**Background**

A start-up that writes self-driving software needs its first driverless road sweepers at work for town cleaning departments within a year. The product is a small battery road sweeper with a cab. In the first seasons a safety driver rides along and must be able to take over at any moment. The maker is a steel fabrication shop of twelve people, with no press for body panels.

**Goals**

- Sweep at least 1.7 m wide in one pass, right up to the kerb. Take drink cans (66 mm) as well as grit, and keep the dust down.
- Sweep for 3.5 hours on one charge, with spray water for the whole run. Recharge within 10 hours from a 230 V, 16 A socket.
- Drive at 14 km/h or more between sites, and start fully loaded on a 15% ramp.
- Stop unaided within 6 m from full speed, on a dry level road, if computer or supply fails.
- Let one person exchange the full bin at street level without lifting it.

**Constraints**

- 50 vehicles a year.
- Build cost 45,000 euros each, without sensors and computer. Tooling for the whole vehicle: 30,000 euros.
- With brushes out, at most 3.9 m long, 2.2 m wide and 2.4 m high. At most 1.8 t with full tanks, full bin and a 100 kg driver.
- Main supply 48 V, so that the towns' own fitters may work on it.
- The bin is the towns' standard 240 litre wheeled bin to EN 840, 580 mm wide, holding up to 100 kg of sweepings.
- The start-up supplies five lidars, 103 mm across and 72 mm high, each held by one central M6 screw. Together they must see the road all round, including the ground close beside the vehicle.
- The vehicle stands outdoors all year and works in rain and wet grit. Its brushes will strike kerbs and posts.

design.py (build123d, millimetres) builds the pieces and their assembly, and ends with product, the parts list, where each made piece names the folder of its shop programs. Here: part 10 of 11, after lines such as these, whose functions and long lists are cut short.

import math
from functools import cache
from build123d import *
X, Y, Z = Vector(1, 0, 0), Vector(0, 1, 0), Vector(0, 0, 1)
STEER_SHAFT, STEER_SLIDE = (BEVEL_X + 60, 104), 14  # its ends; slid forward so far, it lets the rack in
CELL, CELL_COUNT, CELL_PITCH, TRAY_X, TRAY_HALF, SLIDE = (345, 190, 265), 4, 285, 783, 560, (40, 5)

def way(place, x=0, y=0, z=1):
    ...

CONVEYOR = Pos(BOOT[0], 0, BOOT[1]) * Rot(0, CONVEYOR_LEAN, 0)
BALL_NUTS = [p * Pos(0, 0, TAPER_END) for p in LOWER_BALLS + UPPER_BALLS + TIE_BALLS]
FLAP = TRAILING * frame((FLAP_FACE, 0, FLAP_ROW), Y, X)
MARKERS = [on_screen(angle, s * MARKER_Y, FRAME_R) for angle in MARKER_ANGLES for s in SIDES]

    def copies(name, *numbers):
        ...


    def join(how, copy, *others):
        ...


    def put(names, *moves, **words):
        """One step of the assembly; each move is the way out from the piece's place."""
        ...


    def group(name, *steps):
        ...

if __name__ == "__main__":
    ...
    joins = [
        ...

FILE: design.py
        *join("weld", "Cab floor-1", *copies("Door sill", 1, 2), "Bumper-1", "Cab header-1", "Seat box-1", "Cab wall-1"),
        *join("weld", "Door sill-1", "Bumper-1", "Bumper cap-1", "Front pillar-1", "Slant rail-1"),
        *join("weld", "Door sill-2", "Bumper-1", "Bumper cap-2", "Front pillar-2", "Slant rail-2"),
        *join("weld", "Bumper-1", *copies("Bumper cap", 1, 2), "Sensor bracket-3"),
        *join("weld", "Bumper cap-1", "Front pillar-1"),
        *join("weld", "Bumper cap-2", "Front pillar-2"),
        *join("weld", "Front pillar-1", "Roof rail-1", "Cab header-4", "Screen side strip-1", *copies("Marker plate", 1, 3), *copies("Mirror cheek", 1, 2), "Striker-1"),
        *join("weld", "Front pillar-2", "Roof rail-2", "Cab header-4", "Screen side strip-2", *copies("Marker plate", 2, 4), *copies("Mirror cheek", 3, 4), "Striker-2"),
        *join("weld", "Rear pillar-1", "Waist rail-1", "Arch rail-1", "Roof rail-1", "Cab header-1", "Mount pad-7", "Cab wall-1", "Cab quarter-1", "Cab sill-1",
            *copies("Door hinge leaf", 3, 4)),
        *join("weld", "Rear pillar-2", "Waist rail-2", "Arch rail-2", "Roof rail-2", "Cab header-1", "Mount pad-8", "Cab wall-1", "Cab quarter-2", "Cab sill-2",
            *copies("Door hinge leaf", 5, 6)),
        *join("weld", "Slant rail-1", "Waist rail-1", "Arch rail-1", "Cab quarter-1", "Cab sill-1"),
        *join("weld", "Slant rail-2", "Waist rail-2", "Arch rail-2", "Cab quarter-2", "Cab sill-2"),
        *join("weld", "Waist rail-1", "Cab quarter-1"),
        *join("weld", "Waist rail-2", "Cab quarter-2"),
        *join("weld", "Arch rail-1", "Cab sill-1"),
        *join("weld", "Arch rail-2", "Cab sill-2"),
        *join("weld", "Roof rail-1", *copies("Cab header", 2, 3), "Cab wall-1", "Cab roof-1"),
        *join("weld", "Roof rail-2", *copies("Cab header", 2, 3), "Cab wall-1", "Cab roof-1"),
        *join("weld", "Cab header-1", "Cab wall-1"),
        *join("weld", "Cab header-2", "Cab wall-1", "Cab roof-1"),
        *join("weld", "Cab header-3", "Cab roof-1"),
        *join("weld", "Cab header-4", *copies("Screen side strip", 1, 2), "Screen cross strip-2"),
        *join("press", "Seat box-1", *copies("Clinch nut M6", *range(28, 34))),
        *join("weld", "Seat box-1", *copies("Mount pad", 9, 10, 11, 12)),
        *join("snap", "Cab wall-1", *copies("Grommet", 5, 6)),
        *join("weld", "Cab wall-1", *copies("Cab panel", 1, 2)),
        *join("press", "Cab panel-1", *copies("Clinch nut M6", *range(34, 41))),
        *join("press", "Cab panel-2", *copies("Clinch nut M6", 41, 42)),
        *join("snap", "Cab roof-1", "Grommet-2"),
        *join("weld", "Cab quarter-1", "Cab sill-1"),
        *join("weld", "Cab quarter-2", "Cab sill-2"),
        *join("glue", "Screen side strip-1", "Windscreen-1"),
        *join("weld", "Screen side strip-1", *copies("Screen cross strip", 1, 2), "Screen band-1", *copies("Marker plate", 1, 3)),
        *join("glue", "Screen side strip-2", "Windscreen-1"),
        *join("weld", "Screen side strip-2", *copies("Screen cross strip", 1, 2), "Screen band-1", *copies("Marker plate", 2, 4)),
        *join("glue", "Screen cross strip-1", "Windscreen-1"),
        *join("glue", "Screen cross strip-2", "Windscreen-1"),
        *join("glue", "Screen band-1", "Windscreen-1"),
        *join("weld", "Screen band-1", "Dash-1"),
        *join("weld", "Mirror cheek-1", "Mirror seat-1"),
        *join("weld", "Mirror cheek-2", "Mirror seat-1"),
        *join("weld", "Mirror cheek-3", "Mirror seat-2"),
        *join("weld", "Mirror cheek-4", "Mirror seat-2"),
        *join("press", "Dash-1", *copies("Clinch nut M6", 43, 44)),
        *join("weld", "Body upright-1", "Cant rail-1", "Body bottom rail-1", "Mount pad-13", "Body side-1", "Body sill-1", "Body front wall-1"),
        *join("weld", "Body upright-2", "Cant rail-2", "Body bottom rail-2", "Mount pad-14", "Body side-2", "Body sill-2", "Body front wall-1"),
        *join("weld", "Body upright-3", "Cant rail-1", "Body bottom rail-1", "Mount pad-15", "Body side-1", "Body sill-1"),
        *join("weld", "Body upright-4", "Cant rail-2", "Body bottom rail-2", "Mount pad-16", "Body side-2", "Body sill-2"),
        *join("weld", "Body upright-5", "Cant rail-1", "Mount pad-17", "Body side-1", "Body sill-1", "Corner panel-1"),
        *join("weld", "Body upright-6", "Cant rail-2", "Mount pad-18", "Body side-2", "Body sill-2", "Corner panel-2"),
        *join("weld", "Cant rail-1", *copies("Roof bow", 1, 2, 3), "Body side-1", "Body front wall-1"),
        *join("weld", "Cant rail-2", *copies("Roof bow", 1, 2, 3), "Body side-2", "Body front wall-1"),
        *join("weld", "Roof bow-1", "Body front wall-1"),
        *join("weld", "Roof bow-3", *copies("Body upright", 7, 8)),
        *join("weld", "Body upright-7", "Corner panel-1", "Crank stub-4"),
        *join("weld", "Body upright-8", "Corner panel-2", "Crank stub-5"),
        *join("weld", "Body bottom rail-1", "Body side-1", "Body sill-1"),
        *join("weld", "Body bottom rail-2", "Body side-2", "Body sill-2"),
        *join("weld", "Mount pad-13", "Body sill-1"),
        *join("weld", "Mount pad-14", "Body sill-2"),
        *join("weld", "Mount pad-15", "Body sill-1"),
        *join("weld", "Mount pad-16", "Body sill-2"),
        *join("weld", "Body side-1", "Body sill-1", "Band strip-1", "Hatch stop-1", "Body front wall-1"),
        *join("weld", "Body side-2", "Body sill-2", "Band strip-2", "Hatch stop-2", "Body front wall-1"),
        *join("weld", "Body sill-1", "Arch flare-1", "Toggle base-1"),
        *join("weld", "Body sill-2", "Arch flare-2", "Toggle base-2"),
        *join("weld", "Band strip-1", "Body roof-1"),
        *join("weld", "Band strip-2", "Body roof-1"),
        *join("weld", "Quarter ledge-1", "Body side-1", "Quarter panel-1"),
        *join("weld", "Quarter ledge-2", "Body side-2", "Quarter panel-2"),
        *join("glue", "Board cover-1", *copies("Board seal", 1, 2)),
        *join("snap", "Body front wall-1", *copies("Grommet", 7, 8)),
        *join("weld", "Body front wall-1", "Wall panel-1", "Body roof-1"),
        *join("press", "Wall panel-1", *copies("Clinch nut M6", *range(45, 80)), *copies("Board post", 1, 2, 3, 4)),
        *join("weld", "Corner panel-1", "Gate header-1"),
        *join("weld", "Corner panel-2", "Gate header-1"),
        *join("weld", "Gate header-1", "Clevis-8"),
        *join("press", "Rear gable-1", *copies("Clinch nut M5", 4, 5, 6, 7)),
        *join("weld", "Hatch-1", *copies("Louvre slat", *range(1, 11))),
        *join("weld", "Hatch-2", *copies("Louvre slat", *range(11, 21))),
        *join("weld", "Gate header-1", "Rear gable-1"),
        *join("weld", "Rear gable-1", "Body roof-1", *copies("Door hinge leaf", 1, 2)),
        *join("weld", "Body roof-1", *copies("Eye beam", 1, 2, 3, 4), "Roof collar-1", "Roof box-1"),
        *[weld for rail in copies("Cant rail", 1, 2) for weld in join("weld", rail, *copies("Eye beam", 1, 2, 3, 4))],
        *[weld for beam in copies("Eye beam", 1, 2) for weld in join("weld", beam, *copies("Mount pad", 19, 20))],
        *[weld for beam in copies("Eye beam", 3, 4) for weld in join("weld", beam, *copies("Mount pad", 21, 22))],
        *join("weld", "Crank stub-4", "Clevis-9"),
        *join("weld", "Crank stub-5", "Clevis-10"),
        *join("weld", "Gate skin-1", *copies("Gate foot bar", 1, 2), *copies("Gate edge bar", 1, 2), *copies("Gate stile", 1, 2), *copies("Gate top bar", 1, 2, 3), *copies("Clevis", 11, 12),
            *copies("Door hinge flap", 1, 2)),
        *join("weld", "Gate foot bar-1", *copies("Gate edge bar", 1, 2)),
        *join("weld", "Gate foot bar-2", *copies("Gate edge bar", 1, 2), *copies("Gate stile", 1, 2)),
        *join("weld", "Gate edge bar-1", "Toggle keeper-1"),
        *join("weld", "Gate edge bar-2", "Toggle keeper-2"),
        *join("weld", "Gate stile-1", *copies("Gate top bar", 1, 2, 3)),
        *join("weld", "Gate stile-2", *copies("Gate top bar", 1, 2, 3)),
        *join("weld", "Bin stop-2", "Gate foot bar-2", "Gate top bar-3"),
        *join("glue", "Gate top bar-2", "Bin buffer-1"),
        *join("weld", "Gate top bar-3", *copies("Clevis", 11, 12)),
        *join("press", "Pod base-1", *copies("Clinch nut M5", *range(8, 18))),
        *join("snap", "Pod base-1", "Lead grommet-2"),
        *join("glue", "Pod base-1", "Pod bezel-1"),
        *join("weld", "Pod base-1", *copies("Pod base end", 1, 2)),
        *join("press", "Pod base end-1", *copies("Clinch nut M5", 18, 19, 20, 21)),
        *join("snap", "Pod base end-1", *copies("Lead grommet", 3, 5)),
        *join("press", "Pod base end-2", *copies("Clinch nut M5", 22, 23, 24, 25)),
        *join("snap", "Pod base end-2", *copies("Lead grommet", 4, 6)),
        *join("weld", "Pod cover-1", *copies("Pod cover end", 1, 2)),
        *join("glue", "Pod cover end-1", "Left pod cap-1"),
        *join("glue", "Pod cover end-2", "Right pod cap-1"),
        *join("weld", "Door rebate-1", "Front pillar-1", "Roof rail-1", "Rear pillar-1", "Waist rail-1", "Slant rail-1", "Threshold-1"),
        *join("weld", "Door sill-1", "Threshold-1"),
        *join("glue", "Door seal-1", "Door bow-1", "Door stile-1", "Door top bar-1", "Door waist bar-1", "Door foot bar-1", "Door slant bar-1"),
        *join("glue", "Door face-1", "Door glass-1", "Kerb glass-1"),
        *join("weld", "Door face-1", "Door bow-1", "Door stile-1", "Door top bar-1", "Door waist bar-1", "Door foot bar-1", "Door slant bar-1"),
        *join("weld", "Door rebate-2", "Front pillar-2", "Roof rail-2", "Rear pillar-2", "Waist rail-2", "Slant rail-2", "Threshold-2"),
        *join("weld", "Door sill-2", "Threshold-2"),
        *join("glue", "Door seal-2", "Door bow-2", "Door stile-2", "Door top bar-2", "Door waist bar-2", "Door foot bar-2", "Door slant bar-2"),
        *join("glue", "Door face-2", "Door glass-2", "Kerb glass-2"),
        *join("weld", "Door face-2", "Door bow-2", "Door stile-2", "Door top bar-2", "Door waist bar-2", "Door foot bar-2", "Door slant bar-2"),
        *join("weld", "Door bow-1", "Door top bar-1", "Door waist bar-1", "Door sleeve-4"),
        *join("weld", "Door bow-2", "Door top bar-2", "Door waist bar-2", "Door sleeve-8"),
        *join("weld", "Door stile-1", "Door top bar-1", "Door waist bar-1", *copies("Door hinge flap", 3, 4)),
        *join("weld", "Door stile-2", "Door top bar-2", "Door waist bar-2", *copies("Door hinge flap", 5, 6)),
        *join("weld", "Door waist bar-1", "Door pull-1", *copies("Door sleeve", 1, 2, 3), "Door slant bar-1"),
        *join("weld", "Door waist bar-2", "Door pull-2", *copies("Door sleeve", 5, 6, 7), "Door slant bar-2"),
        *join("weld", "Door foot bar-1", "Door slant bar-1"),
        *join("weld", "Door foot bar-2", "Door slant bar-2"),
        *join("glue", "Door glass-1", "Window frame-1"),
        *join("glue", "Door glass-2", "Window frame-2"),
        *join("weld", "Lift tube-1", *copies("Pivot boss", 9, 10), "Crank stub-6"),
        *join("weld", "Lift tube-2", *copies("Pivot boss", 11, 12), "Crank stub-7"),
        *join("press", "Pivot boss-9", *copies("Pivot bush", 25, 26)),
        *join("press", "Pivot boss-10", *copies("Pivot bush", 27, 28)),
        *join("weld", "Pivot boss-10", "Swing web-1"),
        *join("press", "Pivot boss-11", *copies("Pivot bush", 29, 30)),
        *join("press", "Pivot boss-12", *copies("Pivot bush", 31, 32)),
        *join("weld", "Pivot boss-12", "Swing web-2"),
        *join("weld", "Crank stub-6", "Clevis-13"),
        *join("weld", "Crank stub-7", "Clevis-14"),
        *join("weld", "Swing web-1", *copies("Swing cheek", 1, 2)),
        *join("weld", "Swing web-2", *copies("Swing cheek", 3, 4)),
        *join("weld", "Swing cheek-1", "Spring post-1"),
        *join("weld", "Swing cheek-3", "Spring post-2"),
        *join("weld", "Forearm top-1", *copies("Forearm side", 1, 2), "Arm root plate-1"),
        *join("weld", "Forearm top-2", *copies("Forearm side", 3, 4), "Arm root plate-2"),
        *join("weld", "Forearm side-1", "Arm root plate-1", "Head plate-1", "Spring ear-1", "Forearm tie-1"),
        *join("weld", "Forearm side-2", "Arm root plate-1", "Head plate-1", "Forearm tie-1"),
        *join("weld", "Forearm side-3", "Arm root plate-2", "Head plate-2", "Forearm tie-2"),
        *join("weld", "Forearm side-4", "Arm root plate-2", "Head plate-2", "Spring ear-2", "Forearm tie-2"),
        *join("weld", "Arm root plate-1", "Pivot boss-13"),
        *join("weld", "Arm root plate-2", "Pivot boss-14"),
        *join("press", "Pivot boss-13", *copies("Pivot bush", 33, 34)),
        *join("press", "Pivot boss-14", *copies("Pivot bush", 35, 36)),
        *join("snap", "Drive guard-1", "Hose grommet-1"),
        *join("weld", "Drive guard-1", "Nozzle stay-1"),
        *join("snap", "Drive guard-2", "Hose grommet-2"),
        *join("weld", "Drive guard-2", "Nozzle stay-2"),
    ]
    up_belt, off_belt, off_flap = way(CONVEYOR), way(CONVEYOR, 1, 0, 0), way(FLAP)
    order = [
        group("frame",
            put("Middle cross member-1"),
            put(copies("Front rail", 1, 2), 100 * Z),
            put(copies("Rear rail", 1, 2), 100 * Z),
            put("Nose cross member-1", 100 * Z),
            put("Tail cross member-1", 100 * Z),
            put(copies("Tail horn", 1, 2), 100 * Z),
            put(copies("Hoist post", 1, 2), 20 * X),
            put(copies("Sensor bracket", 1, 2), -20 * Z),
            put("Front tie-1", 100 * Z),
            put(copies("Rear tie", 1, 2, 3), 100 * Z),
            put(copies("Outrigger", 1, 2, 3, 4), 100 * Z),
            put(copies("Crush sleeve", *range(1, 15)), 100 * Z),
            put(copies("Bulkhead", 1, 2), -90 * Z),
            put(copies("Subframe web", 1, 2), -150 * Z),
            put(copies("Damper tower", 1, 2, 3, 4), 80 * Z),
            put(copies("Pivot lug", *range(1, 9)), -20 * Z),
            put("Lug tie-1", 90 * Z),
            put(copies("Roller lug", *range(1, 9)), -20 * Z),
            put(copies("Top link lug", 1, 2), -20 * Z),
            put("Crank stub-3", 20 * Z),
            put(copies("Drop post", 1, 2), -20 * Z),
            put("Crank stub-1", 70 * Z),
            put(copies("Clevis", 1, 2), -50 * Z),
            put("Clevis-3", 70 * Z),
            put("Clevis-4", 40 * Z),
            put(copies("Spring hanger", 1, 2, 3, 4), -20 * Z),
            put(copies("Mount pad", 23, 24), -20 * Z),
            put("Bevel plate-1", -20 * Z),
            put("Column plate-1", 30 * Z),
            group("service plate",
                put("Service plate-1"),
                put(copies("Clinch nut M6", *range(1, 7)), -20 * Z)),
            put("@service plate", 20 * Z),
            put(copies("Battery slide", 1, 2), 20 * Z),
            put("Bin deck-1", 20 * Z),
            put("Bin stop-1", 20 * Z),
            group("left wheel house",
                put("Wheel house-1"),
                put("Tank bearer-1", -70 * Y),
                put("Tank bearer-2", -80 * Z)),
            put("@left wheel house", 20 * Z),
            group("right wheel house",
                put("Wheel house-2"),
                put("Tank bearer-3", 80 * Y),
                put("Tank bearer-4", 70 * Y)),
            put("@right wheel house", 20 * Z),
            group("left pickup side",
                put("Pickup side-1"),
                put(copies("Clinch nut M6", 7, 8, 9), 20 * Y)),
            put("@left pickup side", -20 * Z),
            group("pickup hood",
                put("Pickup hood-1"),
                put(copies("Clinch nut M6", 13, 14, 15), -20 * X)),
            put("@pickup hood", 20 * Y),
            put(copies("Dust spigot", 1, 2), 120 * Z),
            group("right pickup side",
                put("Pickup side-2"),
                put(copies("Clinch nut M6", 10, 11, 12), -20 * Y)),
            put("@right pickup side", -350 * Z),
            put("Pickup front-1", 30 * Y, -330 * Z),
            put("Pickup front-2", -30 * Y, -330 * Z),
            put("Clevis-6", -100 * X, -200 * Z)),
        put("@frame"),
        group("left upper wishbone",
            put("Upper wishbone-1"),
            put("Wishbone boss-1", -40 * Z),
            put("Pivot bush-1", -30 * X),
            put("Pivot bush-2", 30 * X)),
        put("@left upper wishbone", -80 * Z),
        group("right upper wishbone",
            put("Upper wishbone-2"),
            put("Wishbone boss-2", -40 * Z),
            put("Pivot bush-3", -30 * X),
            put("Pivot bush-4", 30 * X)),
        put("@right upper wishbone", -80 * Z),
        put(copies("Long pin", 1, 2), 190 * X, -40 * Z),
        put("E-clip 12-1", -70 * Y),
        put("E-clip 12-2", -70 * Y, -70 * Z),
        put(["Damper tube-1", "Damper rod-1", "Damper spring-1", "Bump stop-1"], -210 * Z),
        put(["Damper tube-2", "Damper rod-2", "Damper spring-2", "Bump stop-2"], -210 * Z),
        put(copies("Pivot pin", 1, 2), -90 * X),
        put("E-clip 12-3", -50 * Y),
        put("E-clip 12-4", -70 * Y, 50 * Z),
        group("left lower wishbone",
            put("Lower wishbone-1"),
            put("Wishbone boss-3", -40 * Z),
            put(copies("Damper lug", 1, 2), -110 * Y),
            put("Pivot bush-5", -30 * X),
            put("Pivot bush-6", 30 * X)),
        put("@left lower wishbone", -100 * Z),
        group("right lower wishbone",
            put("Lower wishbone-2"),
            put("Wishbone boss-4", -40 * Z),
            put(copies("Damper lug", 3, 4), 110 * Y),
            put("Pivot bush-7", -30 * X),
            put("Pivot bush-8", 30 * X)),
        put("@right lower wishbone", -100 * Z),
        put(copies("Long pin", 3, 4), 190 * X, -40 * Z),
        put("E-clip 12-5", -70 * Y),
        put("E-clip 12-6", -70 * Y, -60 * Z),
        put(copies("Pivot pin", 3, 4), -90 * X),
        put("E-clip 12-7", -60 * Y),
        put("E-clip 12-8", -120 * Y, 40 * Z),
        put(["Bevel box-1", "Bevel input-1", "Bevel output-1"], -130 * Z),
        put(copies("Bolt M8x20", 1, 2, 3, 4), -40 * X),
        put("Steering shaft-1", 470 * X, -180 * Z, 700 * Y),
        put(["Rack housing-1", *copies("Rack boot", 1, 2), "Rack-1", "Pinion-1", *copies("Tie rod", 1, 2), *copies("Tie rod stud", 1, 2)], 12 * X, -200 * Z, aside={"Steering shaft-1": [1 - STEER_SLIDE, 0, 0]}),
        put("Set screw-1", 30 * Y),
        put("Set screw-2", 30 * Y, -200 * Z),
        put(copies("Bolt M10x25", 1, 2), -40 * X, -40 * Z),
        group("left knuckle",
            put("Knuckle web-1"),
            put("Stub axle-1", -30 * Y),
            put("Knuckle ear-1", -40 * Z),
            put("Steering arm-1", -230 * X),
            put(["Ball joint housing-1", "Ball joint stud-1"], -50 * Z),
            put(["Ball joint housing-3", "Ball joint stud-3"], 50 * Z),
            put("Castle nut-1", 25 * Z, -40 * X),
            put("Castle nut-3", -25 * Z, -40 * X)),
        put("@left knuckle", -161 * Z, -70 * Y),
        group("right knuckle",
            put("Knuckle web-2"),
            put("Stub axle-2", 30 * Y),
            put("Knuckle ear-2", -40 * Z),
            put("Right steering arm-1", -230 * X),
            put(["Ball joint housing-2", "Ball joint stud-2"], -50 * Z),
            put(["Ball joint housing-4", "Ball joint stud-4"], 50 * Z),
            put("Castle nut-2", 25 * Z, -40 * X),
            put("Castle nut-4", -25 * Z, -40 * X)),
        put("@right knuckle", -161 * Z, 70 * Y),
        put(copies("Bolt M10x20", *range(1, 9)), 40 * Z),
        put(copies("Bolt M10x25", *range(3, 11)), 40 * Z, -40 * X),
        put(copies("Castle nut", 5, 6), -40 * Z),
        *[put(f"Split pin-{k + 1}", way(p, 0, -40, 0), -200 * Z if k > 3 else way(p, 0, -40, 0)) for k, p in enumerate(BALL_NUTS)],
        put("Front brake-1", -90 * Y),
        put("Front brake-2", 90 * Y),
        put(copies("Bolt M10x20", 9, 10, 11, 12), -40 * Y),
        put(copies("Bolt M10x20", 13, 14, 15, 16), 40 * Y),
        group("left hub",
            put("Front hub-1"),
            put(["Inner cup-1", "Inner cone-1"], 40 * Y),
            put(["Bearing cup-1", "Bearing cone-1"], -40 * Y),
            put("Hub seal-1", 30 * Y)),
        put("@left hub", -120 * Y),
        group("right hub",
            put("Front hub-2"),
            put(["Inner cup-2", "Inner cone-2"], -40 * Y),
            put(["Bearing cup-2", "Bearing cone-2"], 40 * Y),
            put("Hub seal-2", -30 * Y)),
        put("@right hub", 120 * Y),
        put("Washer M20-1", -50 * Y),
        put("Washer M20-2", 50 * Y),
        put("Hub nut-1", -40 * Y),
        put("Hub nut-2", 40 * Y),
        put("Hub nut-3", -30 * Y),
        put("Hub nut-4", 30 * Y),
        put("Hub cap-1", -30 * Y),
        put("Hub cap-2", 30 * Y),
        put(["Push rod case-1", "Push rod ram-1"], -40 * Z),
        put("Eye pin-1", -50 * Y, -40 * Z),
        put("E-clip 5-1", -50 * X, -40 * Z),
        put(copies("Axle bump stop", 1, 2), -30 * Z),
        put(copies("Leaf spring", 1, 2), -60 * Z),
        put(copies("Pivot pin", 5, 6), -90 * Y),
        put(copies("Pivot pin", 7, 8), 90 * Y),
        put("E-clip 12-9", -32 * X, -50 * Z),
        put("E-clip 12-10", -50 * X, -40 * Y),
        put("E-clip 12-11", 50 * X, 40 * Y),
        put("E-clip 12-12", 50 * X),
        put(["Axle housing-1", "Traction motor-1", "Motor brake-1", *copies("Half shaft", 1, 2)], -100 * Z),
        put("Spring plate-1", 4 * Z, -20 * Y, 170 * X, -100 * Y),
        put("Spring plate-2", 4 * Z, 170 * X, 120 * Y),
        put(copies("U-bolt", 1, 2, 3, 4), -140 * Z),
        put(copies("Lock nut M10", 1, 2, 3, 4), 40 * Z, -40 * Y),
        put(copies("Lock nut M10", 5, 6, 7, 8), 40 * Z, 40 * Y),
        put("Brake actuator-1", 20 * Z),
        put("Parking actuator-1", 20 * Z),
        put("Water pump-1", 20 * Z),
        put(copies("Bolt M6x12", 1, 3, 4, 5), 60 * Z),
        put("Bolt M6x12-2", 30 * Z),
        put("Bolt M6x12-6", 70 * Z),
        group("right pickup door",
            put("Pickup door-2"),
            put(copies("Clinch nut M6", 19, 20, 21), 20 * Y),
            put("Side skirt-2", -40 * Z),
            put("Side clamp strip-2", -70 * Z),
            put(copies("Bolt M6x16", 1, 2, 3), -40 * Y)),
        put("@right pickup door", -310 * Z),
        put(copies("Bolt M6x12", 7, 8, 9), 30 * Y),
        group("roller frame",
            put("Roller cross tube-1"),
            put("Pivot boss-1", -100 * Y),
            put("Pivot boss-2", 100 * Y),
            put("Roller tube cap-1", -60 * Z),
            put("Roller motor arm-1", -80 * Z),
            put("Roller crank-1", -50 * Z),
            put("Crank stub-2", 20 * Z),
            put("Clevis-5", 50 * X),
            put(copies("Pivot bush", 9, 12), 30 * Y, 40 * X),
            put(copies("Pivot bush", 10, 11), -30 * Y, 40 * X),
            put(["Roller motor-1", "Roller motor shaft-1"], -90 * Y, -40 * Z),
            put(copies("Washer M8", 1, 2, 3, 4), 30 * Y),
            put(copies("Bolt M8x20", 5, 6, 7, 8), 40 * Y)),
        put("@roller frame", -200 * Z),
        put("Pivot pin-9", -90 * Y),
        put("Pivot pin-10", 78 * Y, 30 * Z, 300 * Y),
        put("E-clip 12-13", -28 * X, -40 * Y),
        put("E-clip 12-14", -30 * X, -40 * Y),
        put("Eye pin-2", -50 * Y),
        put("E-clip 5-2", -60 * Z),
        put(["Bearing unit housing-1", "Bearing unit ring-1"], 20 * Y),
        put(copies("Washer M10", 1, 2), 30 * Y),
        put(copies("Bolt M10x25", 11, 12), 40 * Y),
        put("Roller shaft-1", 850 * Y),
        put("Roller brush-1", -760 * Y),
        put("Roller pulley-1", 50 * Y),
        put("Motor pulley-1", 50 * Y),
        put("Set screw-3", 30 * X, -60 * Z),
        put("Set screw-4", -20 * X),
        put("Set screw-5", 50 * X),
        put("Cross pin-1", -70 * Z),
        put("Cross pin-2", -80 * Z),
        put("Set screw-6", 40 * X),
        put("Roller belt-1", in_place="wound"),
        put(copies("Standoff", 1, 2), 30 * Y),
        put("Belt guard-1", 45 * Y, -60 * X, 60 * Y),
        put(copies("Bolt M8x12", 1, 2), 30 * Y),
        group("left pickup door",
            put("Pickup door-1"),
            put(copies("Clinch nut M6", 16, 17, 18), -20 * Y),
            put("Side skirt-1", -40 * Z),
            put("Side clamp strip-1", -70 * Z),
            put(copies("Bolt M6x16", 4, 5, 6), 40 * Y)),
        put("@left pickup door", -20 * Y),
        put(copies("Bolt M6x12", 10, 11, 12), -30 * Y),
        group("idler arm",
            put("Roller arm-1"),
            put(["Bearing unit housing-2", "Bearing unit ring-2"], -20 * Y),
            put(copies("Washer M10", 3, 4), -30 * Y),
            put(copies("Bolt M10x25", 13, 14), -40 * Y)),
        put("@idler arm", -70 * Y),
        put(copies("Bolt M10x20", 17, 18), -40 * Y),
        put("Set screw-7", 20 * X),
        put("Cross skirt-1", -130 * Z),
        put("Cross clamp strip-1", -130 * Z),
        put(copies("Bolt M6x16", 7, 8, 9), 40 * X),

        group("litter flap",
              put("Flap bar-1"),
              put(copies("Flap crank", 1, 2), -20 * off_flap),
              put(copies("Clinch nut M5", 1, 2, 3), -20 * off_flap),
              put("Flap rubber-1", 20 * off_flap),
              put("Flap bar-2", 20 * off_flap),
              put(["Hatch hinge leaf-1", "Hatch hinge flap-1"], -20 * off_flap),
              put(["Hatch hinge leaf-2", "Hatch hinge flap-2"], -20 * off_flap),
              put(copies("Screw M5x16", *range(1, 8)), 30 * off_flap)),
        put("@litter flap", -160 * Z),
        put(copies("Screw M5x8", 1, 2, 3, 4), 92 * X, -170 * Z),
        group("conveyor",
            group("conveyor case",
                put("Conveyor front-1"),
                group("left conveyor side",
                    put("Conveyor side-1"),
                    put(copies("Clinch stud", 1, 2), 40 * Y),
                    put(["Boot pad-1", "Jack block-1"], -20 * Y),
                    put(copies("Clinch nut M6", 22, 23, 24), 20 * Y)),
                put("@left conveyor side", -20 * Y),
                group("right conveyor side",
                    put("Conveyor side-2"),
                    put(copies("Clinch stud", 3, 4), -40 * Y),
                    put(["Boot pad-2", "Jack block-2"], 20 * Y),
                    put(copies("Clinch nut M6", 25, 26, 27), -20 * Y)),
                put("@right conveyor side", 20 * Y),
                put("Chute roof-1", 240 * X),
                put("Bin lid-1", 280 * X),
                put(copies("Conveyor foot", 1, 2), 60 * Z),
                put(copies("Conveyor gusset", 1, 2), 200 * Z),
                group("filter case",
                      put("Filter box-1"),
                      group("filter seat",
                            put("Filter seat-1"),
                            put(copies("Standoff", *range(3, 11)), -20 * off_belt),
                            put(copies("Lock nut M8", *range(1, 9)), 20 * off_belt)),
                      put("@filter seat", -220 * off_belt),
                      group("right filter end",
                            put("Filter end-1"),
                            put("Mount pad-6", -20 * Y)),
                      put("@right filter end", 30 * Y),
                      group("left filter end",
                            put("Filter end-2"),
                            put("Mount pad-5", 20 * Y)),
                      put("@left filter end", -30 * Y),
                      put(copies("Dust spigot", 3, 4), 20 * off_belt),
                      put(copies("Mount pad", 1, 2, 3, 4), -40 * off_belt)),
                put("@filter case", -80 * off_belt)),
            put("@conveyor case"),
            put("Bin seal-1", -610 * Y),
            put("Fill sensor-1", -40 * Z),
            put("Lock nut M8-9", 40 * Z),
            put("Take-up plate-1", -40 * Y),
            put("Take-up plate-2", 40 * Y),
            put(copies("Washer M8", 5, 6), -30 * Y),
            put(copies("Washer M8", 7, 8), 30 * Y),
            put(copies("Lock nut M8", 10, 11), -30 * Y),
            put(copies("Lock nut M8", 12, 13), 30 * Y),
            group("left jack screw",
                put("Bolt M8x45-1"),
                put("Lock nut M8-14", 40 * up_belt)),
            put("@left jack screw", -40 * up_belt, -40 * Y),
            group("right jack screw",
                put("Bolt M8x45-2"),
                put("Lock nut M8-15", 40 * up_belt)),
            put("@right jack screw", -40 * up_belt, 40 * Y),
            put(["Bearing unit housing-3", "Bearing unit ring-3"], -20 * Y),
            put(["Bearing unit housing-4", "Bearing unit ring-4"], 20 * Y),
            put(["Bearing unit housing-5", "Bearing unit ring-5"], -20 * Y),
            put(["Bearing unit housing-6", "Bearing unit ring-6"], 20 * Y),
            put(copies("Washer M10", 5, 6, 9, 10), -30 * Y),
            put(copies("Washer M10", 7, 8, 11, 12), 30 * Y),
            put(copies("Bolt M10x25", 15, 16, 19, 20), -40 * Y),
            put(copies("Bolt M10x25", 17, 18, 21, 22), 40 * Y),
            group("boot drum",
                put("Drum tube-1"),
                put("Drum end-1", -30 * Y),
                put("Drum end-2", 30 * Y),
                put("Drum lagging-1", 450 * Y)),
            put("@boot drum", -60 * Z, 40 * X),
            group("head drum",
                put("Drum tube-2"),
                put("Drum end-3", -30 * Y),
                put("Drum end-4", 30 * Y),
                put("Drum lagging-2", 450 * Y)),
            put("@head drum", -20 * Z),
            put("Boot shaft-1", 600 * Y),
            put("Head shaft-1", -600 * Y),
            put(copies("Set screw", 8, 9), 25 * off_belt, -60 * Z, 40 * off_belt),
            put("Set screw-10", 20 * off_belt),
            put(copies("Set screw", 11, 15), -20 * off_belt),
            put(copies("Set screw", 12, 13), 25 * off_belt, -50 * Z),
            put("Set screw-14", 20 * off_belt, 40 * Z),
            put("Cross pin-3", -280 * up_belt, 40 * X),
            put("Conveyor belt-1", in_place="threaded"),
            put("Conveyor back-1", -1180 * Z),
            put(copies("Bolt M6x12", 13, 14, 15), -30 * Y),
            put(copies("Bolt M6x12", 16, 17, 18), 30 * Y),
            put(copies("Standoff", 11, 12), -30 * Y),
            put(["Conveyor gearmotor-1", "Conveyor quill-1"], -120 * Y),
            put(copies("Bolt M8x20", 9, 10), -40 * Y),
            put("Set screw-16", 30 * off_belt),
            put("Cross pin-4", 50 * up_belt),
            group("left drawer",
                  put("Dust drawer-1"),
                  put("Drawer front-1", -20 * Y)),
            put("@left drawer", -380 * Y),
            group("right drawer",
                  put("Dust drawer-2"),
                  put("Drawer front-2", 20 * Y)),
            put("@right drawer", 380 * Y),
            put("Star knob-6", 40 * Y),
            put("Star knob-5", -40 * Y),
            put("Panel filter-1", -220 * off_belt),
            put("Panel filter-2", -220 * off_belt),
            group("dust fan",
                put("Filter lid-1"),
                put(["Fan housing-1", "Fan wheel-1"], 290 * Z),
                put(copies("Bolt M6x12", 19, 20, 21, 22), 30 * off_belt),
                put("Lid seal-1", 20 * off_belt),
                put("Lead grommet-1", -20 * off_belt),
                group("shaker",
                      put("Shaker frame-1"),
                      put("Filter shaker-1", 20 * off_belt),
                      put(copies("Bolt M8x20", 11, 12), 90 * off_belt),
                      put(copies("Lock nut M8", 16, 17), -30 * off_belt),
                      put(copies("Shaker buffer", 1, 2, 3, 4), -30 * off_belt)),
                put("@shaker", 40 * off_belt),
                put(copies("Bolt M8x12", 3, 4, 5, 6), -30 * off_belt)),
            put("@dust fan", -160 * off_belt),
            put(copies("Star knob", 1, 2, 3, 4), -40 * off_belt)),
        put("@conveyor", 510 * up_belt),
        put(copies("Large washer M10", 1, 2, 3, 4), -30 * Z, -110 * X, -300 * Z),
        put(copies("Bolt M10x100", 1, 2, 3, 4), -110 * Z, -110 * X, -200 * Z),
        put(copies("Dust hose", 1, 2), in_place="threaded"),
        put(copies("Hose clip", 1, 2, 3, 4), in_place="opened"),
        put(["Push rod case-2", "Flap rod ram-1"], -130 * X, -300 * Z),
        put(copies("Eye pin", 3, 4), -45 * Y, -100 * X, -300 * Z),
        put(copies("E-clip 5", 3, 4), -40 * X),
        put(["Push rod case-3", "Push rod ram-2"], -250 * Z),
        put("Eye pin-5", -50 * Y, -250 * Z),
        put("E-clip 5-5", -15 * X, 30 * Y, -250 * Z),
        group("side discs",
            group("side frame",
                put("Side cross tube-1"),
                put(copies("Side lug", 1, 2, 3, 4), -20 * X),
                put(copies("Side horn", 1, 2), 20 * Z),
                put(copies("Side arm", 1, 2), -80 * Z),
                put("Side motor plate-1", -90 * Y),
                put("Side motor plate-2", 90 * Y)),
            put("@side frame"),
            group("lower links",
                put("Link tie-1"),
                put(copies("Side link", 1, 2), -60 * Z),
                put(copies("Pivot boss", 3, 5), -50 * Y),
                put(copies("Pivot boss", 4, 6), 50 * Y),
                put("Clevis-7", -50 * Z),
                put(copies("Pivot bush", 21, 24, 13, 16), 30 * Y, -40 * Z),
                put(copies("Pivot bush", 22, 23, 14, 15), -30 * Y, -40 * Z)),
            put("@lower links", -60 * Z),
            group("top link",
                put("Side link-3"),
                put(copies("Pivot boss", 7, 8), 50 * Y),
                put(copies("Pivot bush", 17, 19), -30 * Y),
                put(copies("Pivot bush", 18, 20), 30 * Y)),
            put("@top link", 60 * Z),
            put("Pivot pin-11", -90 * Y),
            put(copies("Pivot pin", 12, 13), 90 * Y),
            put(copies("E-clip 12", 15, 16, 17), -40 * Z),
            put(["Disc gearmotor-1", "Disc spindle-1"], -30 * Z),
            put(["Disc gearmotor-2", "Disc spindle-2"], -30 * Z),
            put(copies("Bolt M8x20", *range(13, 21)), (-2.79, 0, 39.9)),
            put(copies("Key", 1, 2), (29.93, 0, 2.09)),
            put(copies("Disc flange", 1, 2), (4.19, 0, -59.85)),
            put(copies("End washer", 1, 2), -20 * Z),
            put(copies("Bolt M8x20", 21, 22), (2.79, 0, -39.9)),
            group("left side brush",
                put("Brush plate-1"),
                put("Side brush-1", -40 * Z),
                put(copies("Bolt M8x16", 1, 2, 3, 4), (-2.79, 0, 39.9))),
            put("@left side brush", -40 * Z),
            group("right side brush",
                put("Brush plate-2"),
                put("Side brush-2", -40 * Z),
                put(copies("Bolt M8x16", 5, 6, 7, 8), (-2.79, 0, 39.9))),
            put("@right side brush", -40 * Z),
            put(copies("Bolt M8x16", *range(9, 17)), (2.79, 0, -39.9))),
        put("@side discs", -90 * Z),
        put("Pivot pin-15", -90 * Y),
        put("Pivot pin-16", 90 * Y),
        put("E-clip 12-19", -40 * X, -40 * Y),
        put("E-clip 12-20", 40 * X, -40 * Z),
        put("Pivot pin-14", 90 * Y, 30 * X, -150 * Z),
        put("E-clip 12-18", -40 * Z),
        put("Eye pin-6", -50 * Y, -40 * Z),
        put("E-clip 5-6", -21 * X, -40 * Z),
        group("battery",
            group("battery tray",
                put("Battery tray-1"),
                put("Battery grid-1", 20 * Z)),
            put("@battery tray"),
            put(copies("Battery block", *range(1, CELL_COUNT + 1)), 80 * Z),
            put(copies("Pole boot", *range(1, 2 * CELL_COUNT + 1)), 30 * Z),
            put("Battery clamp-1", 20 * Z),
            put(copies("Hold-down rod", 1, 2), 290 * Z),
            put(copies("Lock nut M8", 18, 19), -30 * Z),
            put(copies("Lock nut M8", 20, 21), 30 * Z)),
        put("@battery", 70 * Z, -40 * Y),
        put(copies("Bolt M8x20", 23, 24), 40 * Z),
        put("Lock nut M8-22", -30 * Z, -40 * Y),
        put("Lock nut M8-23", -30 * Z, 40 * Y),
        put(copies("Water tank", 1, 2), 20 * Z),
        put("Tank outlet-1", -30 * X, -40 * Y),
        put("Tank outlet-2", -30 * X, 40 * Z),
        put(copies("Tank cap", 1, 2), 30 * Z),
        put(copies("Level sender", 1, 2), 30 * Z),
        put(copies("Tank strap", 1, 2), 800 * Z),
        put(copies("Bolt M6x16", 10, 11, 12, 13), 40 * Z),
        put(copies("Lock nut M6", 1, 2), -30 * Z, -40 * Y),
        put(copies("Lock nut M6", 3, 4), -30 * Z, 40 * Y),
        put("Guard sensor-1", 40 * Z, 700 * X),
        put("Lock nut M8-24", -100 * Z),
        put("Safety edge-1", -40 * Z),
        put("Wheeled bin-1", 900 * X),
        put("Tether hook-1", 23 * Z, 60 * X),
        group("bin lift",
            put("Stop bar-1"),
            put(["Hoist column-1", "Hoist leg-1"], -60 * Y),
            put(["Hoist column-2", "Hoist leg-2"], 60 * Y),
            put(copies("Set screw", 17, 18), 30 * X),
            group("platform",
                  put("Platform plate-1"),
                  put(copies("Platform rib", 1, 2, 3), 20 * X),
                  put(copies("Chock bearer", 1, 2, 3, 4), 40 * X),
                  group("left platform arm",
                        put("Platform arm-1"),
                        put("Platform bush-1", -20 * Y)),
                  put("@left platform arm", -20 * Y),
                  group("right platform arm",
                        put("Platform arm-2"),
                        put("Platform bush-2", 20 * Y)),
                  put("@right platform arm", 20 * Y),
                  put(copies("Bolt M8x12", 7, 8, 9), 30 * Y, -60 * X),
                  put(copies("Bolt M8x12", 10, 11, 12), -30 * Y, -60 * X),
                  group("chocks",
                        put("Chock ramp-1"),
                        put(copies("Chock lug", 1, 2), 40 * X)),
                  put("@chocks", -60 * X),
                  put("Eye pin-7", -90 * Y),
                  put("Eye pin-8", 90 * Y),
                  put(copies("E-clip 5", 7, 8), 40 * X)),
            put("@platform", -80 * X),
            put(copies("Friction washer", 1, 2, 3, 4), -60 * X),
            put("Bolt M16x80-1", 90 * Y, -40 * X),
            put("Bolt M16x80-2", -90 * Y, -40 * X),
            put("Lock nut M16-1", -30 * Y),
            put("Lock nut M16-2", 30 * Y)),
        put("@bin lift", 100 * X),
        put(copies("Bolt M10x25", 23, 24), -40 * Y),
        put(copies("Bolt M10x25", 25, 26), 40 * Y),
        put(copies("Bumper sensor", 1, 2), 20 * X),
        put(copies("Bolt M6x12", 23, 24, 25, 26), -20 * X, -60 * Z),
        group("cab",
            group("cab shell",
                put("Cab floor-1"),
                put("Door sill-1", -60 * Y),
                put("Door sill-2", 60 * Y),
                put("Bumper-1", 1110 * Y),
                put("Bumper cap-1", -20 * Y),
                put("Bumper cap-2", 20 * Y),
                put(copies("Front pillar", 1, 2), 220 * Z),
                put(copies("Rear pillar", 1, 2), 240 * Z),
                put("Slant rail-1", -20 * Y),
                put("Slant rail-2", 20 * Y),
                put(copies("Waist rail", 1, 2), 80 * Z),
                put("Arch rail-1", -70 * Y),
                put("Arch rail-2", 70 * Y),
                put(copies("Roof rail", 1, 2), 50 * Z),
                put("Cab header-1", -80 * Z),
                put("Screen side strip-1", 1340 * Z),
                put("Screen band-1", 230 * Z),
                group("dash",
                    put("Dash-1"),
                    put(copies("Clinch nut M6", 43, 44), -20 * Z)),
                put("@dash", 20 * X),
                put("Cab wall-1", 1350 * Z),
                group("left cab panel",
                    put("Cab panel-1"),
                    put(copies("Clinch nut M6", *range(34, 41)), 20 * X)),
                put("@left cab panel", 570 * Z),
                put(copies("Cab header", 2, 3), 50 * Z),
                put("Cab header-4", 70 * Z),
                put(copies("Mount pad", 7, 8), -60 * Z),
                group("seat box",
                    put("Seat box-1"),
                    put("Mount pad-9", -80 * Y),
                    put(copies("Mount pad", 10, 12), 80 * Y),
                    put("Mount pad-11", -70 * Y),
                    put(copies("Clinch nut M6", *range(28, 34)), -20 * Z)),
                put("@seat box", 1110 * Y),
                group("right cab panel",
                    put("Cab panel-2"),
                    put(copies("Clinch nut M6", 41, 42), 20 * X)),
                put("@right cab panel", -20 * X),
                put("Cab roof-1", 20 * Z),
                put(copies("Cab quarter", 1, 2), 350 * Z),
                put("Cab sill-1", -20 * Y),
                put("Cab sill-2", 20 * Y),
                put("Screen side strip-2", -360 * X),
                put("Screen cross strip-1", -30 * X),
                put("Screen cross strip-2", -50 * X),
                put(copies("Marker plate", 1, 2), -40 * X),
                put(copies("Marker plate", 3, 4), -80 * X),
                put(copies("Mirror cheek", 1, 2, 3, 4), 110 * Z),
                put(copies("Mirror seat", 1, 2), 110 * Z),
                put("Striker-1", -50 * Y),
                put("Striker-2", 50 * Y),
                put("Sensor bracket-3", -20 * Z),
                put("Threshold-1", -60 * Y),
                put("Door rebate-1", -60 * Y),
                put("Threshold-2", 60 * Y),
                put("Door rebate-2", 60 * Y)),
            put("@cab shell"),
            put("Grommet-1", 20 * Z, -40 * Y),
            put("Grommet-2", 20 * Z),
            put(copies("Grommet", 3, 4), 220 * Z, -40 * X),
            put(copies("Grommet", 5, 6), 20 * X),
            put("Windscreen-1", -350 * X),
            put(copies("Amber lamp", 1, 2), (-39.68, 0, -5.01)),
            put(copies("Amber lamp", 3, 4), (-33.24, 0, 22.25)),
            put("Lock nut M8-25", -110 * way(MARKERS[0]), -40 * Y),
            put("Lock nut M8-26", -110 * way(MARKERS[0]), 40 * Y),
            put("Lock nut M8-27", (74.79, 0, -50.07), -40 * Y),
            put("Lock nut M8-28", (74.79, 0, -50.07), 40 * Y),
            put(["Wiper motor-1", "Wiper spindle-1"], (179.56, 0, -12.56), 40 * Y),
            put(copies("Lamp post", 1, 2), (-29.93, 0, 2.09)),
            group("lamps",
                put("Lamp housing-1"),
                put(copies("Headlamp", 1, 2), (-39.9, 0, 2.79)),
                put(copies("Amber lamp", 5, 6), (-39.9, 0, 2.79)),
                put(copies("Lock nut M8", 29, 30, 31, 32), (39.9, 0, -2.79))),
            put("@lamps", -80 * X),
            put(copies("Large washer M6", 1, 2), (-49.88, 0, 3.49)),
            put("Bolt M6x12-27", (-29.93, 0, 2.09)),
            put("Bolt M6x12-28", (-39.9, 0, 2.79)),
            put("Wiper arm-1", (-259.37, 0, 18.14)),
            put("Lock nut M8-33", (-29.93, 0, 2.09)),
            put("Bumper sensor-3", -20 * X),
            put(copies("Bolt M6x12", 29, 30), 30 * X),
            put("Horn-1", -40 * Z),
            put("Lock nut M8-34", 60 * Z, -40 * Y),
            put("Stop button-1", -60 * Y),
            put("Stop button-2", 60 * Y),
            put("Stop button nut-1", 100 * Y, 150 * Z, 40 * Y),
            put("Stop button nut-2", -100 * Y, 150 * Z, -40 * Y),
            put("Display-1", 290 * Y, 60 * X, 40 * Y),
            put("Stop button-3", 70 * Z, -40 * Y),
            put("Stop button nut-3", -60 * Z, -40 * Y),
            put("Inverter-1", -80 * X, -40 * Y),
            put("Breaker box-1", -80 * X, -40 * Y),
            put("Extinguisher-1", -80 * X, 40 * Y),
            put("Computer-1", -540 * X, -40 * Y),
            put("Network switch-1", -440 * X, -40 * Y),
            put("Bolt M6x12-31", 50 * Z, -40 * Y),
            put("Bolt M6x12-32", 50 * Z, 40 * Y),
            put(copies("Bolt M6x12", 33, 34), -120 * X, -40 * Y),
            put(copies("Bolt M6x12", 35, 36, 38), -60 * X, -40 * Y),
            put("Bolt M6x12-37", -60 * X, 40 * Y),
            put("Bolt M6x12-39", -90 * X, 40 * Y),
            put("Bolt M6x12-40", -90 * X, -40 * Y),
            put(copies("Bolt M6x12", 41, 42, 44), 290 * Z, -40 * Y),
            put("Bolt M6x12-43", 270 * Z, -40 * Y),
            put("Washer M6-1", -80 * X, -40 * Y),
            put("Bolt M6x12-45", -90 * X, -40 * Y),
            put("Computer cover-1", 270 * Z, -300 * Y, 40 * Z),
            put("Bolt M6x12-46", 1020 * Z, -40 * Y),
            put("Bolt M6x12-47", 280 * Z, -300 * Y, 40 * Z),
            put("Seat-1", -449 * X, 610 * Y),
            put("Bolt M10x20-19", 300 * Z, -40 * Y),
            put("Bolt M10x20-20", 300 * Z, 40 * Y),
            put("Bolt M10x20-21", 290 * Z, -60 * X, 40 * Y),
            put("Bolt M10x20-22", 290 * Z, -60 * X, 40 * Y),
            put(copies("Satellite antenna", 1, 2), 40 * Z),
            put("Lock nut M8-35", -40 * Z, -40 * Y),
            put("Lock nut M8-36", -40 * Z, 40 * Y)),
        put("@cab", 180 * Z),
        put(copies("Large washer M10", 5, 6), -20 * Z),
        put("Large washer M10-7", 20 * Z, -40 * Y),
        put("Large washer M10-8", 20 * Z, 40 * Y),
        put(copies("Bolt M10x100", 5, 6), -120 * Z),
        put("Lock nut M10-9", 30 * Z, -40 * Y),
        put("Lock nut M10-10", 30 * Z, 40 * Y),
        put("Large washer M10-9", -40 * Y),
        put("Large washer M10-10", 40 * Y),
        put("Bolt M10x100-7", -110 * Z, -40 * Y),
        put("Bolt M10x100-8", -110 * Z, 40 * Y),
        put(["Steering column-1", "Column shaft-1"], (38.82, 0, 144.89), -320 * Y),
        put(["Master cylinder-1", "Brake pedal-1"], 110 * Y),
        put("Pedal-1", 110 * Y),
        put(copies("Bolt M8x25", 1, 3), 40 * Z, -40 * Y),
        put("Bolt M8x25-2", 485 * Z, 40 * Y),
        put(copies("Bolt M8x25", 4, 7, 8), 40 * Z, 40 * Y),
        put(copies("Bolt M8x25", 5, 6), 100 * Z, 50 * X, 40 * Y),
        put(copies("Lock nut M8", *range(37, 45)), -30 * Z),
        put("Steering wheel-1", (15.53, 0, 57.96), 40 * Y),
        put("Lock nut M12-1", (15.53, 0, 57.96), 50 * Y),
        group("body",
            group("body shell",
                put("Body upright-1"),
                put("Roof bow-1", 20 * Z),
                put("Body upright-2", 1240 * Z),
                put("Cant rail-1", 50 * Z),
                put("Body upright-3", -50 * Y),
                put("Cant rail-2", 50 * Z),
                put(copies("Body upright", 4, 6), 50 * Y),
                put("Body upright-5", -50 * Y),
                put(copies("Roof bow", 2, 3), 50 * Z),
                put(copies("Body upright", 7, 8), 50 * X),
                put("Body bottom rail-1", -50 * Y),
                put("Body side-1", 1070 * Z),
                put("Hatch stop-1", 20 * Y),
                put("Body side-2", 1070 * Z),
                put("Hatch stop-2", -650 * Z),
                put("Body bottom rail-2", -80 * Z),
                put(copies("Mount pad", 13, 15, 17), -50 * Y),
                put(copies("Mount pad", 14, 16, 18), 50 * Y),
                put("Body sill-1", -20 * Y),
                put("Body sill-2", 20 * Y),
                put(copies("Arch flare", 1, 2), 280 * Z),
                put(copies("Band strip", 1, 2), 70 * Z),
                put("Quarter ledge-2", 20 * Y),
                put("Quarter panel-2", 20 * Y),
                put("Quarter ledge-1", -20 * Y),
                put("Quarter panel-1", -20 * Y),
                put("Body front wall-1", 1200 * Z),
                group("wall panel",
                    put("Wall panel-1"),
                    put(copies("Clinch nut M6", *range(45, 80)), -20 * X),
                    put(copies("Board post", 1, 2, 3, 4), -30 * X)),
                put("@wall panel", -770 * Z),
                put(copies("Corner panel", 1, 2), 1140 * Z),
                put("Gate header-1", 70 * Z),
                put("Clevis-8", -40 * X, -60 * Z),
                group("rear gable",
                      put("Rear gable-1"),
                      put(copies("Clinch nut M5", 4, 5, 6, 7), -20 * X)),
                put("@rear gable", 40 * X),
                put(copies("Eye beam", 1, 2, 3, 4), 120 * Z),
                put(copies("Mount pad", 19, 20, 21, 22), 30 * Z),
                put("Body roof-1", 290 * Z),
                put("Roof collar-1", 20 * Z),
                put("Roof box-1", 20 * Z),
                put(copies("Crank stub", 4, 5), 50 * X),
                put(copies("Clevis", 9, 10), 40 * X)),
            put("@body shell"),
            put(copies("Grommet", 7, 8), -20 * X),
            put("Traction controller-1", -250 * Z),
            put("Brush controller-1", 80 * X, -40 * Y),
            put("Converter-1", 20 * X),
            put("Charger-1", -220 * Z),
            put("Safety relay-1", 20 * X),
            put("Main fuse-1", 20 * X),
            put("Disconnect-1", 20 * X),
            put("Contactor-1", 20 * X),
            put("Branch fuses-1", 20 * X),
            put("Actuator contactor-1", 20 * X),
            put("Body module-1", 20 * X),
            put("Washer M6-2", 20 * X),
            put("Bolt M6x12-48", 30 * X),
            put("Bolt M6x12-49", 60 * X, -40 * Z),
            put(copies("Bolt M6x12", 50, 54, 78), 60 * X, -60 * Z),
            put("Bolt M6x12-51", 50 * X),
            put(copies("Bolt M6x12", 52, 56, 57, 59, 69, 70, 71, 72, 73, 76), 60 * X),
            put("Bolt M6x12-53", 50 * X, -40 * Z),
            put(copies("Bolt M6x12", 55, 58, 60, 67, 68, 74, 75, 77), 70 * X),
            put("Bolt M6x12-61", 70 * X, -40 * Z),
            put("Bolt M6x12-62", 60 * X, -50 * Z),
            put(copies("Bolt M6x12", 79, 80), 120 * X, -40 * Z),
            put("Control board-1", 20 * X),
            put(copies("Screw M3x6", 1, 2, 3, 4), 30 * X),
            group("board cover",
                put("Board cover-1"),
                put(copies("Board seal", 1, 2), -60 * X)),
            put("@board cover", 60 * X),
            put(copies("Bolt M6x12", 81, 82), 30 * X),
            put([*copies("Reversing lamp", 1, 2), *copies("Rear indicator", 1, 2), *copies("Tail lamp", 1, 2), "Rear camera-1"], 40 * X),
            put("Lock nut M8-45", -60 * X, -40 * Z),
            put(copies("Beacon", 1, 2), 40 * Z),
            put("Dome antenna-1", (0, 21.37, 33.81)),
            put(copies("Lock nut M8", *range(46, 52)), -40 * X, -40 * Z),
            put(copies("Lock nut M8", 52, 53), -40 * Z),
            put("Lock nut M8-54", (0, -21.37, -33.81)),
            put(["Mains inlet-1", *copies("Stop button", 4, 5), *copies("Guard sensor", 2, 3)], 80 * X),
            put(copies("Screw M5x16", 8, 9, 10, 11), 30 * X),
            put([*copies("Stop button nut", 4, 5), *copies("Lock nut M8", 55, 56)], -80 * X, -40 * Z),
            put(copies("Lifting eye", 1, 2, 3, 4), 40 * Z),
            group("tailgate",
                put("Gate skin-1"),
                put(copies("Gate foot bar", 1, 2), 70 * Z),
                put(copies("Gate edge bar", 1, 2), 590 * Z),
                put(copies("Gate stile", 1, 2), 460 * Z),
                put("Gate top bar-1", 40 * Z),
                put(copies("Gate top bar", 2, 3), -40 * X),
                put("Bin stop-2", -40 * X),
                put(copies("Clevis", 11, 12), -40 * X),
                put("Toggle keeper-1", -20 * Y),
                put("Toggle keeper-2", 20 * Y),
                put(["Door hinge leaf-1", "Door hinge flap-1"], 20 * X),
                put(["Door hinge leaf-2", "Door hinge flap-2"], 20 * X),
                put("Bin buffer-1", 40 * Z),
                put(["Gas spring tube-1", "Gas spring rod-1"], -40 * X),
                put(["Gas spring tube-2", "Gas spring rod-2"], -40 * X),
                put("Eye pin-9", 50 * Y, -40 * X),
                put("Eye pin-10", -50 * Y, -40 * X),
                put(copies("E-clip 5", 9, 10), -30 * X)),
            put("@tailgate", 70 * X),
            put("Eye pin-11", 40 * Y, -500 * Z),
            put("Eye pin-12", -40 * Y, -500 * Z),
            put("E-clip 5-11", -20 * X, -15 * Y, -500 * Z),
            put("E-clip 5-12", -20 * X, 15 * Y, -500 * Z),
            put(["Toggle base-1", "Toggle hook-1"], -40 * Y),
            put(["Toggle base-2", "Toggle hook-2"], 40 * Y)),
        put("@body", 100 * Z),
        put(copies("Large washer M10", 11, 13, 15), -40 * Y),
        put(copies("Large washer M10", 12, 14, 16), 40 * Y),
        put(copies("Bolt M10x100", 9, 11, 13), -110 * Z, -40 * Y),
        put(copies("Bolt M10x100", 10, 12, 14), -110 * Z, 40 * Y),
        put("Auxiliary battery-1", 90 * X, 460 * Y),
        put(copies("Bolt M6x12", 63, 64, 65, 66), 120 * X, 460 * Y),
        group("left hatch",
            put("Hatch-1"),
            put(copies("Louvre slat", *range(1, 11)), 40 * Y),
            put(["Hatch hinge leaf-3", "Hatch hinge flap-3"], -20 * Y),
            put(["Hatch hinge leaf-4", "Hatch hinge flap-4"], -20 * Y),
            put(copies("Screw M5x8", 5, 6, 7, 8), 30 * Y)),
        put("@left hatch", -20 * Y),
        group("right hatch",
            put("Hatch-2"),
            put(copies("Louvre slat", *range(11, 21)), -40 * Y),
            put(["Hatch hinge leaf-5", "Hatch hinge flap-5"], 20 * Y),
            put(["Hatch hinge leaf-6", "Hatch hinge flap-6"], 20 * Y),
            put(copies("Screw M5x8", 9, 10, 11, 12), -30 * Y)),
        put("@right hatch", 20 * Y),
        put(copies("Screw M5x8", 13, 14, 15, 16), 120 * Y, 500 * X, -40 * Z),
        put(copies("Screw M5x8", 17, 18), -120 * Y, 500 * X, -40 * Z),
        put(copies("Screw M5x8", 19, 20), -120 * Y, 500 * X, -40 * Z),
        put(["Hatch latch-1", "Latch bolt-1"], 90 * Y, -40 * Z),
        put(["Hatch latch-2", "Latch bolt-2"], -90 * Y, -40 * Z),
        put(copies("Screw M5x8", 21, 22, 23, 24), -30 * Y),
        put(copies("Screw M5x8", 25, 26, 27, 28), 30 * Y),
        group("pod",
            group("pod base",
                group("base sheet",
                    put("Pod base-1"),
                    put(copies("Clinch nut M5", 8, 9, 12, 13), (1.74, 0, -19.92), -40 * Y),
                    put(copies("Clinch nut M5", 10, 11, 14, 15), (1.74, 0, -19.92), 40 * Y),
                    put("Clinch nut M5-16", 20 * X, 40 * Y),
                    put("Clinch nut M5-17", 20 * X, -40 * Y)),
                put("@base sheet"),
                group("left base end",
                    put("Pod base end-1"),
                    put(copies("Clinch nut M5", 18, 19, 20, 21), 20 * Y)),
                put("@left base end", 290 * Z),
                group("right base end",
                    put("Pod base end-2"),
                    put(copies("Clinch nut M5", 22, 23, 24, 25), -20 * Y)),
                put("@right base end", 290 * Z)),
            put("@pod base"),
            put("Lead grommet-2", -30 * X),
            put(copies("Lead grommet", 3, 5), -30 * Y),
            put(copies("Lead grommet", 4, 6), 30 * Y),
            put(copies("Pod foot", 1, 2, 3, 4), -40 * Z),
            put(copies("Lock nut M8", 57, 58, 59, 60), 40 * Z),
            group("lidar 1",
                put("Lidar bracket-1"),
                put(["Lidar body-1", "Lidar window-1"], -20 * Z),
                put("Bolt M6x12-83", 30 * Z)),
            put("@lidar 1", 170 * Z),
            group("lidar 2",
                put("Lidar bracket-2"),
                put(["Lidar body-2", "Lidar window-2"], -20 * Z),
                put("Bolt M6x12-84", 30 * Z)),
            put("@lidar 2", 180 * Z),
            group("lidar 3",
                put("Lidar bracket-3"),
                put(["Lidar body-3", "Lidar window-3"], -20 * Z),
                put("Bolt M6x12-85", 30 * Z)),
            put("@lidar 3", 180 * Z),
            group("lidar 4",
                put("Tilted lidar bracket-1"),
                put(["Lidar body-4", "Lidar window-4"], (0, -16.38, 11.47)),
                put("Bolt M6x12-86", (0, 24.57, -17.21))),
            put("@lidar 4", 200 * Z),
            group("lidar 5",
                put("Tilted lidar bracket-2"),
                put(["Lidar body-5", "Lidar window-5"], (0, 16.38, 11.47)),
                put("Bolt M6x12-87", (0, -24.57, -17.21))),
            put("@lidar 5", 200 * Z),
            put(copies("Screw M5x8", 29, 30), -30 * X),
            put(copies("Screw M5x8", 31, 32, 35, 36), -30 * Y),
            put(copies("Screw M5x8", 33, 34, 37, 38), 30 * Y),
            put("Camera-1", -20 * Y),
            put("Camera-2", 20 * Y),
            put(copies("Bolt M6x16", 14, 15), -70 * Y),
            put(copies("Bolt M6x16", 16, 17), 70 * Y),
            put("Lock nut M6-5", 30 * Y, 40 * Z),
            put("Lock nut M6-6", 30 * Y, 99 * Z, -40 * X),
            put("Lock nut M6-7", -30 * Y, 99 * Z, -40 * X),
            put("Lock nut M6-8", -30 * Y, 40 * Z),
            put("Pod bezel-1", -20 * X),
            group("pod cover",
                put("Pod cover-1"),
                put(copies("Pod cover end", 1, 2), 280 * Z),
                put("Left pod cap-1", 280 * Z),
                put("Right pod cap-1", 280 * Z),
                put(copies("Satellite antenna", 3, 4), (-3.49, 0, 39.85)),
                put(copies("Lock nut M8", 61, 62), (3.49, 0, -39.85))),
            put("@pod cover", 270 * Z),
            put(copies("Screw M5x8", *range(39, 47)), (-2.61, 0, 29.89))),
        put("@pod", 40 * Z),
        put(copies("Lock nut M8", 63, 65), -70 * Z, -40 * Y),
        put(copies("Lock nut M8", 64, 66), -70 * Z, 40 * Y),
        group("left door",
            put("Door face-1"),
            put("Door bow-1", 1400 * Z),
            put("Door stile-1", 840 * Z),
            put("Door top bar-1", 40 * Z),
            put("Door waist bar-1", 40 * Y),
            put(copies("Door sleeve", 1, 2, 3, 4), 40 * Y),
            put("Door foot bar-1", 40 * Y),
            put("Door slant bar-1", 40 * Y),
            put(["Door hinge leaf-3", "Door hinge flap-3"], -20 * Y),
            put(["Door hinge leaf-4", "Door hinge flap-4"], -20 * Y),
            put("Door glass-1", 20 * Y),
            put("Kerb glass-1", 20 * Y),
            put("Door pull-1", 20 * Y),
            put("Door mirror-1", -20 * Y),
            put("Screw M6x35-1", 50 * Y),
            put("Door seal-1", 60 * Y)),
        put("@left door", -50 * Y),
        group("right door",
            put("Door face-2"),
            put("Door bow-2", 1400 * Z),
            put("Door stile-2", 840 * Z),
            put("Door top bar-2", 40 * Z),
            put("Door waist bar-2", -40 * Y),
            put(copies("Door sleeve", 5, 6, 7, 8), -40 * Y),
            put("Door foot bar-2", -40 * Y),
            put("Door slant bar-2", -40 * Y),
            put(["Door hinge leaf-5", "Door hinge flap-5"], 20 * Y),
            put(["Door hinge leaf-6", "Door hinge flap-6"], 20 * Y),
            put("Door glass-2", -20 * Y),
            put("Kerb glass-2", -20 * Y),
            put("Door pull-2", -20 * Y),
            put("Door mirror-2", 20 * Y),
            put("Screw M6x35-2", -50 * Y),
            put("Door seal-2", -60 * Y)),
        put("@right door", 50 * Y),
        put("Handle plate-1", -20 * Y),
        put("Handle plate-2", 20 * Y),
        put(["Door handle-1", "Door button-1"], -50 * Y),
        put(["Door handle-2", "Door button-2"], 50 * Y),
        put(["Door lock-1", "Lock bolt-1"], 60 * Y, (490, 0, 370), -200 * Y),
        put(["Door lock-2", "Lock bolt-2"], -60 * Y, (490, 0, 370), 200 * Y),
        put(copies("Bolt M6x65", 1, 2), 90 * Y, (490, 0, 370), -250 * Y),
        put(copies("Bolt M6x65", 3, 4), -90 * Y, (490, 0, 370), 250 * Y),
        put(["Window frame-1", "Window seal-1", *copies("Window pane", 1, 3)], -40 * Y),
        put(["Window frame-2", "Window seal-2", *copies("Window pane", 2, 4)], 40 * Y),
